Families and office workers want a small game that stands on a desk and can be played in spare minutes. We want a tabletop basketball catapult: the player shoots a small ball at a basket with one finger and may steady the toy with the other hand. How hard the finger works must decide the shot, so that there is a skill to learn. The ball must not get lost under the furniture. The toy is used indoors, through dry winters and damp summers, by anyone from three years up. Children will lean on the basket and press as hard as they can.

It sells as a mid-priced gift: it should look and feel well made, but cost counts. We are a wooden-games workshop with planers, moulders, saws, lathes, routers, presses, a laser, and sanding and finishing rooms. Our suppliers sell timber, sheet goods, springs, fittings, textiles and small plastic or metal parts.

| Need | Target or limit |
|---|---|
| Yearly volume | 3,000 |
| Packed size | fits a gift box 270 x 120 x 280 mm inside |
| Mass | at most 250 g |
| Basket above the table | at least 150 mm |
| Finger travel, hardest shot | 20 to 40 mm |
| Finger force, hardest shot | at most 15 N |
| Travel that scores | at most two thirds of the full travel |
| Ball | at least 20 mm across; stays within 400 mm of the toy |
| Hand load anywhere on the basket and what carries it | 50 N without breaking |
| Standing alone | on a surface tilted 10 degrees |
| Life | 10,000 shots |
| Safety | EN 71, ages three and up |

---

**What the shot demands**

The ball starts near the player and must fall into a basket at least 150 mm up. I put the hoop's centre at 198 mm and the ball's start about 160 mm in front of it, which suits the 270 mm box. A ball leaving 10 degrees from upright needs about 2.35 m/s. It climbs 273 mm and comes down to the hoop after 0.39 s, having moved 0.41 m/s x 0.39 s = 160 mm.

Two other loads matter: a finger pressing as far as it can, thousands of times, and a 50 N hand on the basket.

**A spring that is also the arm**

A pivoted arm with a steel spring would work, but it needs a pin, a spring and their fitting, and it adds a place to trap a finger. Its advantage is a short arm, which the box does not require. A flat wooden strip, held at one end, is arm and spring in one piece.

The strip is rooted under the basket and points at the player. Rooted at the player's end, a rising strip would lean the shot away from the basket, and the finger would work beneath the hoop.

**How thick, how steep**

The strip is straight-grained beech, 40 mm wide and 2.3 mm thick, with 177 mm free. At a modulus of 14 GPa its tip stiffness is 3 x 14,000 x 40.6 / 177³ = 0.31 N/mm.

It leaves its block 15 mm above the base and rises 5 degrees, so the tip can travel 15 + 177 sin 5° = 30 mm before it meets the base. A level strip would give only 15 mm, and a 10 degree one 46 mm; both miss the 20 to 40 mm range. The base is the stop, so pressing the tip harder cannot bend the strip further.

Full travel takes 0.31 x 30 = 9.3 N. The bending stress is 47 MPa at the root and 48 MPa on average across the cord hole just in front of it, under half of beech's strength. A 3 mm strip would need about 21 N, over the limit. A 1.5 mm strip would need about 23 mm of travel to score, over two thirds.

With 2.3 mm, a scoring shot takes about 13 mm: the strip then stores ½ x 0.31 x 13² = 26 mJ. The ball takes about 15 mJ of it and the moving strip most of the rest.

The slope also aims. It leans the shot 5 degrees toward the basket. The ball's centre rides 9 mm above the middle of the strip's thickness, so the turning of the seat adds about 5 more.

**Ball, seat and tether**

The ball is 25 mm beech, about 5 g. It sits in an 18 mm hole chamfered to 20 mm, and sinks 4.8 mm below the strip's top face, so it cannot roll off the slope. Beyond the seat, 13 mm of strip is left for the finger.

A full stroke would send the ball well over a metre up. A cage to catch it would not fit the box, so the ball is tied. A 2 mm cotton cord with 300 mm free runs from a hole near the strip's root, where the strip hardly moves, to a knot sunk in the ball. At the top of a scoring shot the ball's centre is about 298 mm from that hole, so the cord just stays slack.

**Carrying the basket**

A full-height board 102 mm wide and 6 mm thick would weigh about as much as a post and a small board together. It would also need a 102 mm wide socket, across wood that moves with the seasons. I choose a 20 x 20 mm acacia post and a 102 x 62 x 6 mm acacia backboard.

The worst push is 50 N at the board's top edge, 218 mm above the post's shoulder: 10.9 N m. On the post's 14 mm square tenon, with its rounded corners, that is about 32 MPa, roughly a third of acacia's strength. The tenon is square because the hoop must face along the shot. Its rear corners are R6 and its front ones R3, so it enters the socket one way only.

The hoop has a 34 mm bore, which leaves 4.5 mm round the ball. A ring of solid wood has short grain in two places, so it is plywood. In 8 mm it would reach 0.6 of its strength at an estimated 35 N on its front edge, short of the 50 N hand. In 10 mm, which I choose, it does so at 35 x (10/8)² = 55 N, for about 2 g more. Its 12 x 10 mm tenon passes through the backboard and 12 mm into the post, because 6 mm of board is too little to hold it.

**Block and base**

A beech block, 65 x 40 x 23 mm, takes the strip in a sloping slot and the post in a socket. The acacia base is 240 x 60 x 7 mm. It ends almost under the strip's tip, so a pressing finger acts over the base and does not tip the toy. A 12 mm base would add about 50 g and break the mass limit.

**Made with jigs, not tooling**

At 3,000 a year, in batches, jigs pay and moulds or special cutters do not.

- Base, block and backboard are routed from planed boards. Inside corners keep a cutter's radius.
- The block's slot is one saw cut, straight and open at both sides, made in a tilted fixture.
- The strip is sawn from a slat sanded to thickness. Stiffness goes with the cube of thickness, so 0.1 mm changes it by 14 percent.
- The post is sawn from moulded bar, then tenoned and mortised.
- The hoop is laser-cut, which chars its walls black. Its tenon is then routed to bare wood so that it glues.
- The ball is turned and drilled from rod in one chucking.

All are varnished, with the glue faces left bare. Bought parts are the cord and two 3 x 25 countersunk wood screws.

**Putting it together**

1. Glue the block to the base, flush with its far end, and drive the screws from below.
2. Glue the strip into the slot, seat chamfer upward.
3. Glue the post into the block.
4. Glue the hoop through the backboard, then both to the post.
5. Thread the cord through ball and strip, knot both ends and put glue on the knots.

**Check against the brief**

| Target | Verdict |
|---|---|
| Gift box | met: 242 x 102 x 248 mm, cord folded in |
| Mass, 250 g | met: about 225 g |
| Basket height | met: hoop's underside at 193 mm |
| Finger travel | met: about 30 mm |
| Finger force | met: 9.3 N at the tip, about 10 N with the finger 6 mm further in |
| Travel that scores | to be tested: about 13 of 30 mm |
| Ball size and reach | met: 25 mm; its far side at most 325 mm from the cord hole |
| 50 N hand load | to be tested: it takes the hoop to about 0.55 of its strength |
| 10 degree tilt | met: mass centre about 75 mm up, 29 mm to the side edge, so about 21 degrees |
| 10,000 shots | to be tested |
| Dry winters, damp summers | not shown: the strip's change in stiffness and the wood's movement at the glued joints have to be worked out, then tried at both extremes |
| EN 71 | missed: the strip can snap under a child's hand; ball energy (about 80 mJ at full stroke), cord and knots are to be tested |
| Mid price | not costed |

There are some weak spots. The first must go before release, because wood that snaps under a child's hand can cut it. The strip reaches 0.6 of its strength at about 13 N if it is prised upward, or at about 22 N if it is pushed at mid-span with its tip held down, because nothing stops it early enough there. It needs stops against both, which leave the stroke and upswing free and trap no finger. A plain rest under mid-span will not do: the strip moves 5/16 x 30 = 9 mm there, and would close that gap on a finger. The shape and place of both stops have still to be worked out; the upper one must catch the tip before it is 13 / 0.31 = 42 mm above rest. The model has no such stops yet. The strip will also crack at the root if its grain slopes, so slats whose grain slopes more than 1 in 20 are rejected. Strokes beyond about 13 mm pull the cord taut, and beyond about 16 mm they mostly miss.

design.py (build123d, millimetres) builds the pieces and their assembly, and ends with product, the parts list, where each made piece names the folder of its shop programs. Its other words: bodies: what moves as one, the first standing still; joins: how the copies of a body hold; joints: a tree, each at 0 in the pose drawn; holds_by: the pair that keeps a setting, or hand, or load; loose: taken away before the rest moves; stops: copies that meet at the end of a range; cables: drawn only; order: each copy with the way it comes from, and how far; show: about six seconds of the product at work; flexes: a piece that bends as the hinge; in_place: wound, tied or threaded where it sits; carries: the load of its use; yearly: how many are made in a year; spec: the ratings, loads, sizes and flows of such a product; turn: leaves its place by turning.

FILE: design.py
"""Tabletop basketball catapult: a wooden leaf spring throws a tethered ball at a hoop."""
from math import sqrt

from build123d import *


EASE, CORNER_R = 1, 1.5                    # radii of handled edges and corners
SLOT_PLAY, TENON_PLAY = 0.2, 0.1           # room for glue
TENON_GAP = 0.5                            # beyond a tenon's end, so that its shoulder seats

BASE_L, BASE_W, BASE_T, BASE_R = 240, 60, 7, 12
BLOCK_L, BLOCK_W, BLOCK_H = 65, 40, 23
SLOT_Z, SLOT_DEPTH = 15, 18.5
SLOPE = 5                                  # the strip's rise aims the shot; the slot has the same slope

STRIP_L, STRIP_T, STRIP_R, STRIP_GRIP = 192, 2.3, 10, 15
PRESS = 11.9                               # the tip turns so far until it meets the base
SHOT, WHIP = 5, 8                          # its turn for a stroke that scores, and its swing past straight
SEAT_RIM_D, SEAT_FROM_TIP = 20, 23
SEAT_D = 18                                # through hole under the ball
CORD_D, CORD_HOLE_D, CORD_HOLE_X = 2, 2.5, 6.5

POST_W, POST_X = 20, 15
POST_L = 205                               # ends behind the backboard
BOARD_W, BOARD_H, BOARD_T, BOARD_R, BOARD_Z = 102, 62, 6, 8, 217
HOOP_D, HOOP_BORE, HOOP_T, HOOP_Z = 54, 34, 10, 198
TENON_W, TENON_L, TENON_R = 14, 18, 3      # the post's square tenon, which sets the way it faces
TENON_BACK_R = 6                           # its rear corners are rounder, so that it goes in one way only
TAB_W, TAB_L, TAB_R = 12, 18, 2            # the hoop's tenon, through the backboard into the post
SHOULDER_W = 18                            # the hoop's flat against the backboard

BALL_D, KNOT_BORE_D, BALL_TILT = 25, 7, 96
KNOT_BORE_DEPTH, KNOT_D = 15, 5

SCREW_D, SCREW_L, SCREW_HEAD, SCREW_PITCH = 3, 25, 6, 20    # countersunk wood screws 3 x 25
CLEAR_D, SINK_D, PILOT_D, PILOT_DEPTH = 3.4, 7, 2.1, 19

SLOT_H = STRIP_T + SLOT_PLAY
SOCKET_W, SOCKET_DEPTH = TENON_W + TENON_PLAY, TENON_L + TENON_GAP
MORTISE_W, MORTISE_H = TAB_W + TENON_PLAY, HOOP_T + TENON_PLAY
POST_MORTISE = TAB_L - BOARD_T + TENON_GAP
BLOCK_TOP = BASE_T + BLOCK_H
BOARD_X = POST_X + POST_W / 2
HOOP_X = BOARD_X + BOARD_T + HOOP_D / 2
SCREWS = [(BLOCK_L / 2, side * SCREW_PITCH / 2) for side in (-1, 1)]
SCREW_SUNK = (SINK_D - SCREW_HEAD) / 2
FREE_L = STRIP_L - STRIP_GRIP
BALL_RISE = (sqrt(BALL_D**2 - SEAT_D**2) - (SEAT_RIM_D - SEAT_D)) / 2

FROM_BELOW = Rot(180, 0, 0)
MOUTH = Pos(BLOCK_L, 0, SLOT_Z) * Rot(0, -SLOPE, 0)                 # the slot's lower lip, on the block
SEAT = Pos(FREE_L - SEAT_FROM_TIP, 0, STRIP_T)                      # on the strip
CORD_HOLE = Pos(CORD_HOLE_X, 0, STRIP_T)
STRIP_AT = Pos(0, 0, BASE_T) * MOUTH
BALL_AT = STRIP_AT * SEAT * Pos(0, 0, BALL_RISE) * Rot(0, BALL_TILT, 0)
STRIP_KNOT = STRIP_AT * CORD_HOLE * Pos(0, 0, -STRIP_T - KNOT_D / 2)
BALL_KNOT = BALL_AT * Pos(0, 0, BALL_D / 2 - KNOT_BORE_DEPTH + KNOT_D / 2)
TIP = STRIP_AT * SEAT * Pos(SEAT_FROM_TIP, 0, 0)
FLEX_AT = (STRIP_AT * Pos(FREE_L / 6, 0, STRIP_T / 2)).position     # a cantilever's tip swings about this point


def make_base():
    with BuildPart() as base:
        with BuildSketch() as plan:
            Rectangle(BASE_L, BASE_W, align=(Align.MIN, Align.CENTER))
            fillet(plan.vertices().group_by(Axis.X)[-1], BASE_R)
            fillet(plan.vertices().group_by(Axis.X)[0], CORNER_R)
        extrude(amount=BASE_T)
        fillet(base.edges().filter_by(Plane.XY), EASE)
        with Locations([Pos(x, y) * FROM_BELOW for x, y in SCREWS]):
            CounterSinkHole(CLEAR_D / 2, SINK_D / 2, counter_sink_angle=90)
    return base.part


def make_block():
    with BuildPart() as block:
        with BuildSketch():
            RectangleRounded(BLOCK_L, BLOCK_W, CORNER_R, align=(Align.MIN, Align.CENTER))
        extrude(amount=BLOCK_H)
        fillet(block.edges().group_by(Axis.Z)[-1], EASE)
        with Locations(MOUTH * Pos(0, 0, SLOT_H / 2)):
            Box(2 * SLOT_DEPTH, BLOCK_W, SLOT_H, mode=Mode.SUBTRACT)
        with BuildSketch(Plane.XY.offset(BLOCK_H)) as socket:  # for the post
            with Locations((POST_X, 0)):
                Rectangle(SOCKET_W, SOCKET_W)
            fillet(socket.vertices().group_by(Axis.X)[-1], TENON_R)
            fillet(socket.vertices().group_by(Axis.X)[0], TENON_BACK_R)
        extrude(amount=-SOCKET_DEPTH, mode=Mode.SUBTRACT)
        with Locations([Pos(x, y) * FROM_BELOW for x, y in SCREWS]):
            Hole(PILOT_D / 2, PILOT_DEPTH)
    return block.part


def make_strip():
    with BuildPart() as strip:
        with BuildSketch() as plan:
            with Locations((-STRIP_GRIP, 0)):
                Rectangle(STRIP_L, BLOCK_W, align=(Align.MIN, Align.CENTER))
            fillet(plan.vertices().group_by(Axis.X)[-1], STRIP_R)
        extrude(amount=STRIP_T)
        with Locations(SEAT):
            CounterSinkHole(SEAT_D / 2, SEAT_RIM_D / 2, counter_sink_angle=90)
        with Locations(CORD_HOLE):
            Hole(CORD_HOLE_D / 2)
    return strip.part


def make_post():
    with BuildPart() as post:
        with BuildSketch():
            RectangleRounded(POST_W, POST_W, EASE)
        extrude(amount=POST_L)
        with BuildSketch() as tenon:
            Rectangle(TENON_W, TENON_W)
            fillet(tenon.vertices().group_by(Axis.X)[-1], TENON_R)
            fillet(tenon.vertices().group_by(Axis.X)[0], TENON_BACK_R)
        extrude(amount=-TENON_L)
        with BuildSketch(Plane.YZ.offset(POST_W / 2)), Locations((0, HOOP_Z - BLOCK_TOP)):
            RectangleRounded(MORTISE_W, MORTISE_H, TAB_R)
        extrude(amount=-POST_MORTISE, mode=Mode.SUBTRACT)
    return post.part


def make_backboard():
    with BuildPart() as board:
        with BuildSketch():
            RectangleRounded(BOARD_W, BOARD_H, BOARD_R)
            with Locations((0, HOOP_Z - BOARD_Z)):  # mortise, covered by hoop and post
                RectangleRounded(MORTISE_W, MORTISE_H, TAB_R, mode=Mode.SUBTRACT)
        extrude(amount=BOARD_T)
    return board.part


def make_hoop():
    with BuildPart() as hoop:
        with BuildSketch():
            Circle(HOOP_D / 2)
            Rectangle(HOOP_D / 2, SHOULDER_W, align=(Align.MAX, Align.CENTER))
            Circle(HOOP_BORE / 2, mode=Mode.SUBTRACT)
        extrude(amount=HOOP_T / 2, both=True)
        with BuildSketch(Plane.YZ.offset(-HOOP_D / 2)):
            RectangleRounded(TAB_W, HOOP_T, TAB_R)
        extrude(amount=-TAB_L)
    return hoop.part


def make_ball():
    with BuildPart() as ball:
        Sphere(BALL_D / 2)
        with Locations((0, 0, BALL_D / 2)):
            CounterBoreHole(CORD_HOLE_D / 2, KNOT_BORE_D / 2, KNOT_BORE_DEPTH)
    return ball.part


def make_screw():
    down = (Align.CENTER, Align.CENTER, Align.MAX)
    with BuildPart() as screw:
        Cylinder(SCREW_D / 2, SCREW_L, align=down)
        Cone(SCREW_D / 2, SCREW_HEAD / 2, (SCREW_HEAD - SCREW_D) / 2, align=down)
    return screw.part


def make_knot():
    with BuildPart() as knot:
        Sphere(KNOT_D / 2)  # an overhand knot
    return knot.part


if __name__ == "__main__":
    screw, knot = make_screw(), make_knot()
    assembly = Compound(children=[
        Location() * make_base(),  # Base-1
        Pos(0, 0, BASE_T) * make_block(),  # Block-1
        STRIP_AT * make_strip(),  # Strip-1
        Pos(POST_X, 0, BLOCK_TOP) * make_post(),  # Post-1
        Pos(BOARD_X, 0, BOARD_Z) * Plane.YZ.location * make_backboard(),  # Backboard-1
        Pos(HOOP_X, 0, HOOP_Z) * make_hoop(),  # Hoop-1
        BALL_AT * make_ball(),  # Ball-1
        *[Pos(x, y, SCREW_SUNK) * FROM_BELOW * screw for x, y in SCREWS],  # Screw
        *[place * knot for place in (STRIP_KNOT, BALL_KNOT)],  # Knot
    ])

product = {
    "name": "Tabletop basketball catapult",
    "yearly": 3000,
    "pieces": {
        "Base": {"folder": "base", "material": "acacia", "finish": "#86451f acacia"},
        "Block": {"folder": "block", "material": "beech", "finish": "#e8b464 beech"},
        "Strip": {"folder": "strip", "material": "beech", "finish": "#f0b460 beech"},
        "Post": {"folder": "post", "material": "acacia", "finish": "#c47c3a acacia"},
        "Backboard": {"folder": "backboard", "material": "acacia", "finish": "#b87c4a acacia"},
        "Hoop": {"folder": "hoop", "material": "plywood", "finish": "#1c1a1a beech"},
        "Ball": {"folder": "ball", "material": "beech", "finish": "#e4a652 beech"},
        "Screw": {"bought": "WOOD 3x25"},
        # The knots are tied in the two ends of the one bought cord, and listed as pieces
        "Knot": {"bought": "cotton cord 2 mm, stopper knot", "material": "cotton", "finish": "white cotton"},
    },
    "bodies": {"frame": ["Base-1"], "launcher": ["Strip-1"], "ball": ["Ball-1", "Knot-2"]},
    "joins": [
        ["Block-1", "Base-1", "glue"], ["Strip-1", "Block-1", "glue"], ["Post-1", "Block-1", "glue"],
        ["Backboard-1", "Post-1", "glue"], ["Hoop-1", "Backboard-1", "glue"], ["Hoop-1", "Post-1", "glue"],
    ],
    "joints": [
        # Let go, the strip springs back straight. It bends along its whole length, not about one axis
        {"name": "flex", "type": "hinge", "on": "frame", "moves": "launcher", "at": FLEX_AT, "axis": [0, 1, 0],
         "range": [-WHIP, PRESS], "flexes": "Strip-1", "holds_by": "hand"},
        # The ball only lies in its seat, and leaves about square to the strip. It is then free in every
        # direction within the cord's reach; only the plane of the shot is given
        {"name": "flight", "type": "turn-slide", "on": "launcher", "moves": "ball", "at": FLEX_AT,
         "axis": Plane(STRIP_AT * SEAT).z_dir, "about": [0, -1, 0],
         "range": {"slide": [0, 260], "turn": [0, 105]}, "loose": True},
    ],
    "stops": [{"joint": "flex", "at": PRESS, "between": ["Strip-1", "Base-1"]}],
    # The cord is knotted under the strip and inside the ball; 300 mm of it are free, so a good shot flies slack.
    "cables": [{"d": CORD_D, "finish": "white cotton", "through": [
        ["frame", STRIP_KNOT.position, Plane(STRIP_AT).z_dir],
        ["frame", (STRIP_AT * CORD_HOLE).position, Plane(STRIP_AT).z_dir],
        ["frame", [73, -5, 28], [0.4, -1, 0.3]],
        ["frame", [85, -24, 31], [0.6, -1, -0.1]],
        ["frame", [115, -61, 30], [0.8, -1, -0.1]],
        ["frame", [143, -96, 28], [0.8, -1, -0.1]],
        ["frame", [171, -115, 26], [1, -0.3, 0]],
        ["frame", [196, -102, 26], [0.4, 1, 0.1]],
        ["frame", [189, -66, 32], [-0.3, 1, 0.2]],
        ["ball", [185, -40, 36], [0, 1, 0.2]],
        ["ball", [187, -18, 40], [0.2, 1, 0.2]],
        ["ball", [196, -2, 45], [1, 0.6, 0.2]],
        ["ball", (BALL_AT * Pos(0, 0, -BALL_D / 2)).position, Plane(BALL_AT).z_dir],
        ["ball", BALL_KNOT.position, Plane(BALL_AT).z_dir],
    ]}],
    "order": [
        {"put": ["Base-1"]},
        {"put": ["Block-1"], "from": [0, 0, 1], "travel": 10},
        {"put": ["Screw-1", "Screw-2"], "from": [0, 0, -1], "travel": 30},
        {"put": ["Strip-1"], "from": Plane(MOUTH).x_dir, "travel": 20},
        {"put": ["Post-1"], "from": [0, 0, 1], "travel": 25},
        {"group": "basket", "steps": [{"put": ["Backboard-1"]}, {"put": ["Hoop-1"], "from": [1, 0, 0], "travel": 25}]},
        {"put": ["@basket"], "from": [1, 0, 0], "travel": 20},
        {"group": "corded ball", "steps": [{"put": ["Ball-1"]},
                                           {"put": ["Knot-2"], "from": Plane(BALL_AT).z_dir, "travel": 20}]},
        {"put": ["Knot-1"], "in_place": "tied"},
        {"put": ["@corded ball"], "from": [0, 0, 1], "travel": 15},
    ],
    "show": [
        # The player feels the stop, eases back to 13 mm of stroke, which scores, and lets go.
        {"move": {"flex": PRESS}, "seconds": 0.9},
        {"move": {"flex": SHOT}, "seconds": 0.7},
        {"move": {"flex": 0}, "seconds": 0.1, "steady": True},
        *[{"move": {"flight.slide": rise, "flight.turn": swing}, "seconds": seconds, "steady": True}
          for rise, swing, seconds in [(89, 25, 0.35), (147, 38, 0.25), (176, 51, 0.25), (175, 63, 0.25),
                                       (143, 75, 0.25), (81, 90, 0.25), (52, 96, 0.1), (5, 98, 0.2)]],
        # The player passes it back up through the hoop and seats it again.
        {"move": {"flight.slide": 81, "flight.turn": 94}, "seconds": 0.9},
        {"move": {"flight.slide": 72, "flight.turn": 62}, "seconds": 0.6},
        {"move": {"flight.slide": 0, "flight.turn": 0}, "seconds": 1},
    ],
    "carries": [{"on": ["Strip-1"], "newtons": 10}],
    "spec": {"size": [BLOCK_L + FREE_L, BOARD_W, BOARD_Z + BOARD_H / 2], "grams": 225,
             "loads": [{"on": "Strip-1", "newtons": 10, "way": [0, 0, -1], "at": TIP.position},
                       {"on": "Hoop-1", "newtons": 50, "way": [0, 0, -1], "at": [HOOP_X + HOOP_D / 2, 0, HOOP_Z]},
                       {"on": "Backboard-1", "newtons": 50, "way": [-1, 0, 0]}]},
}
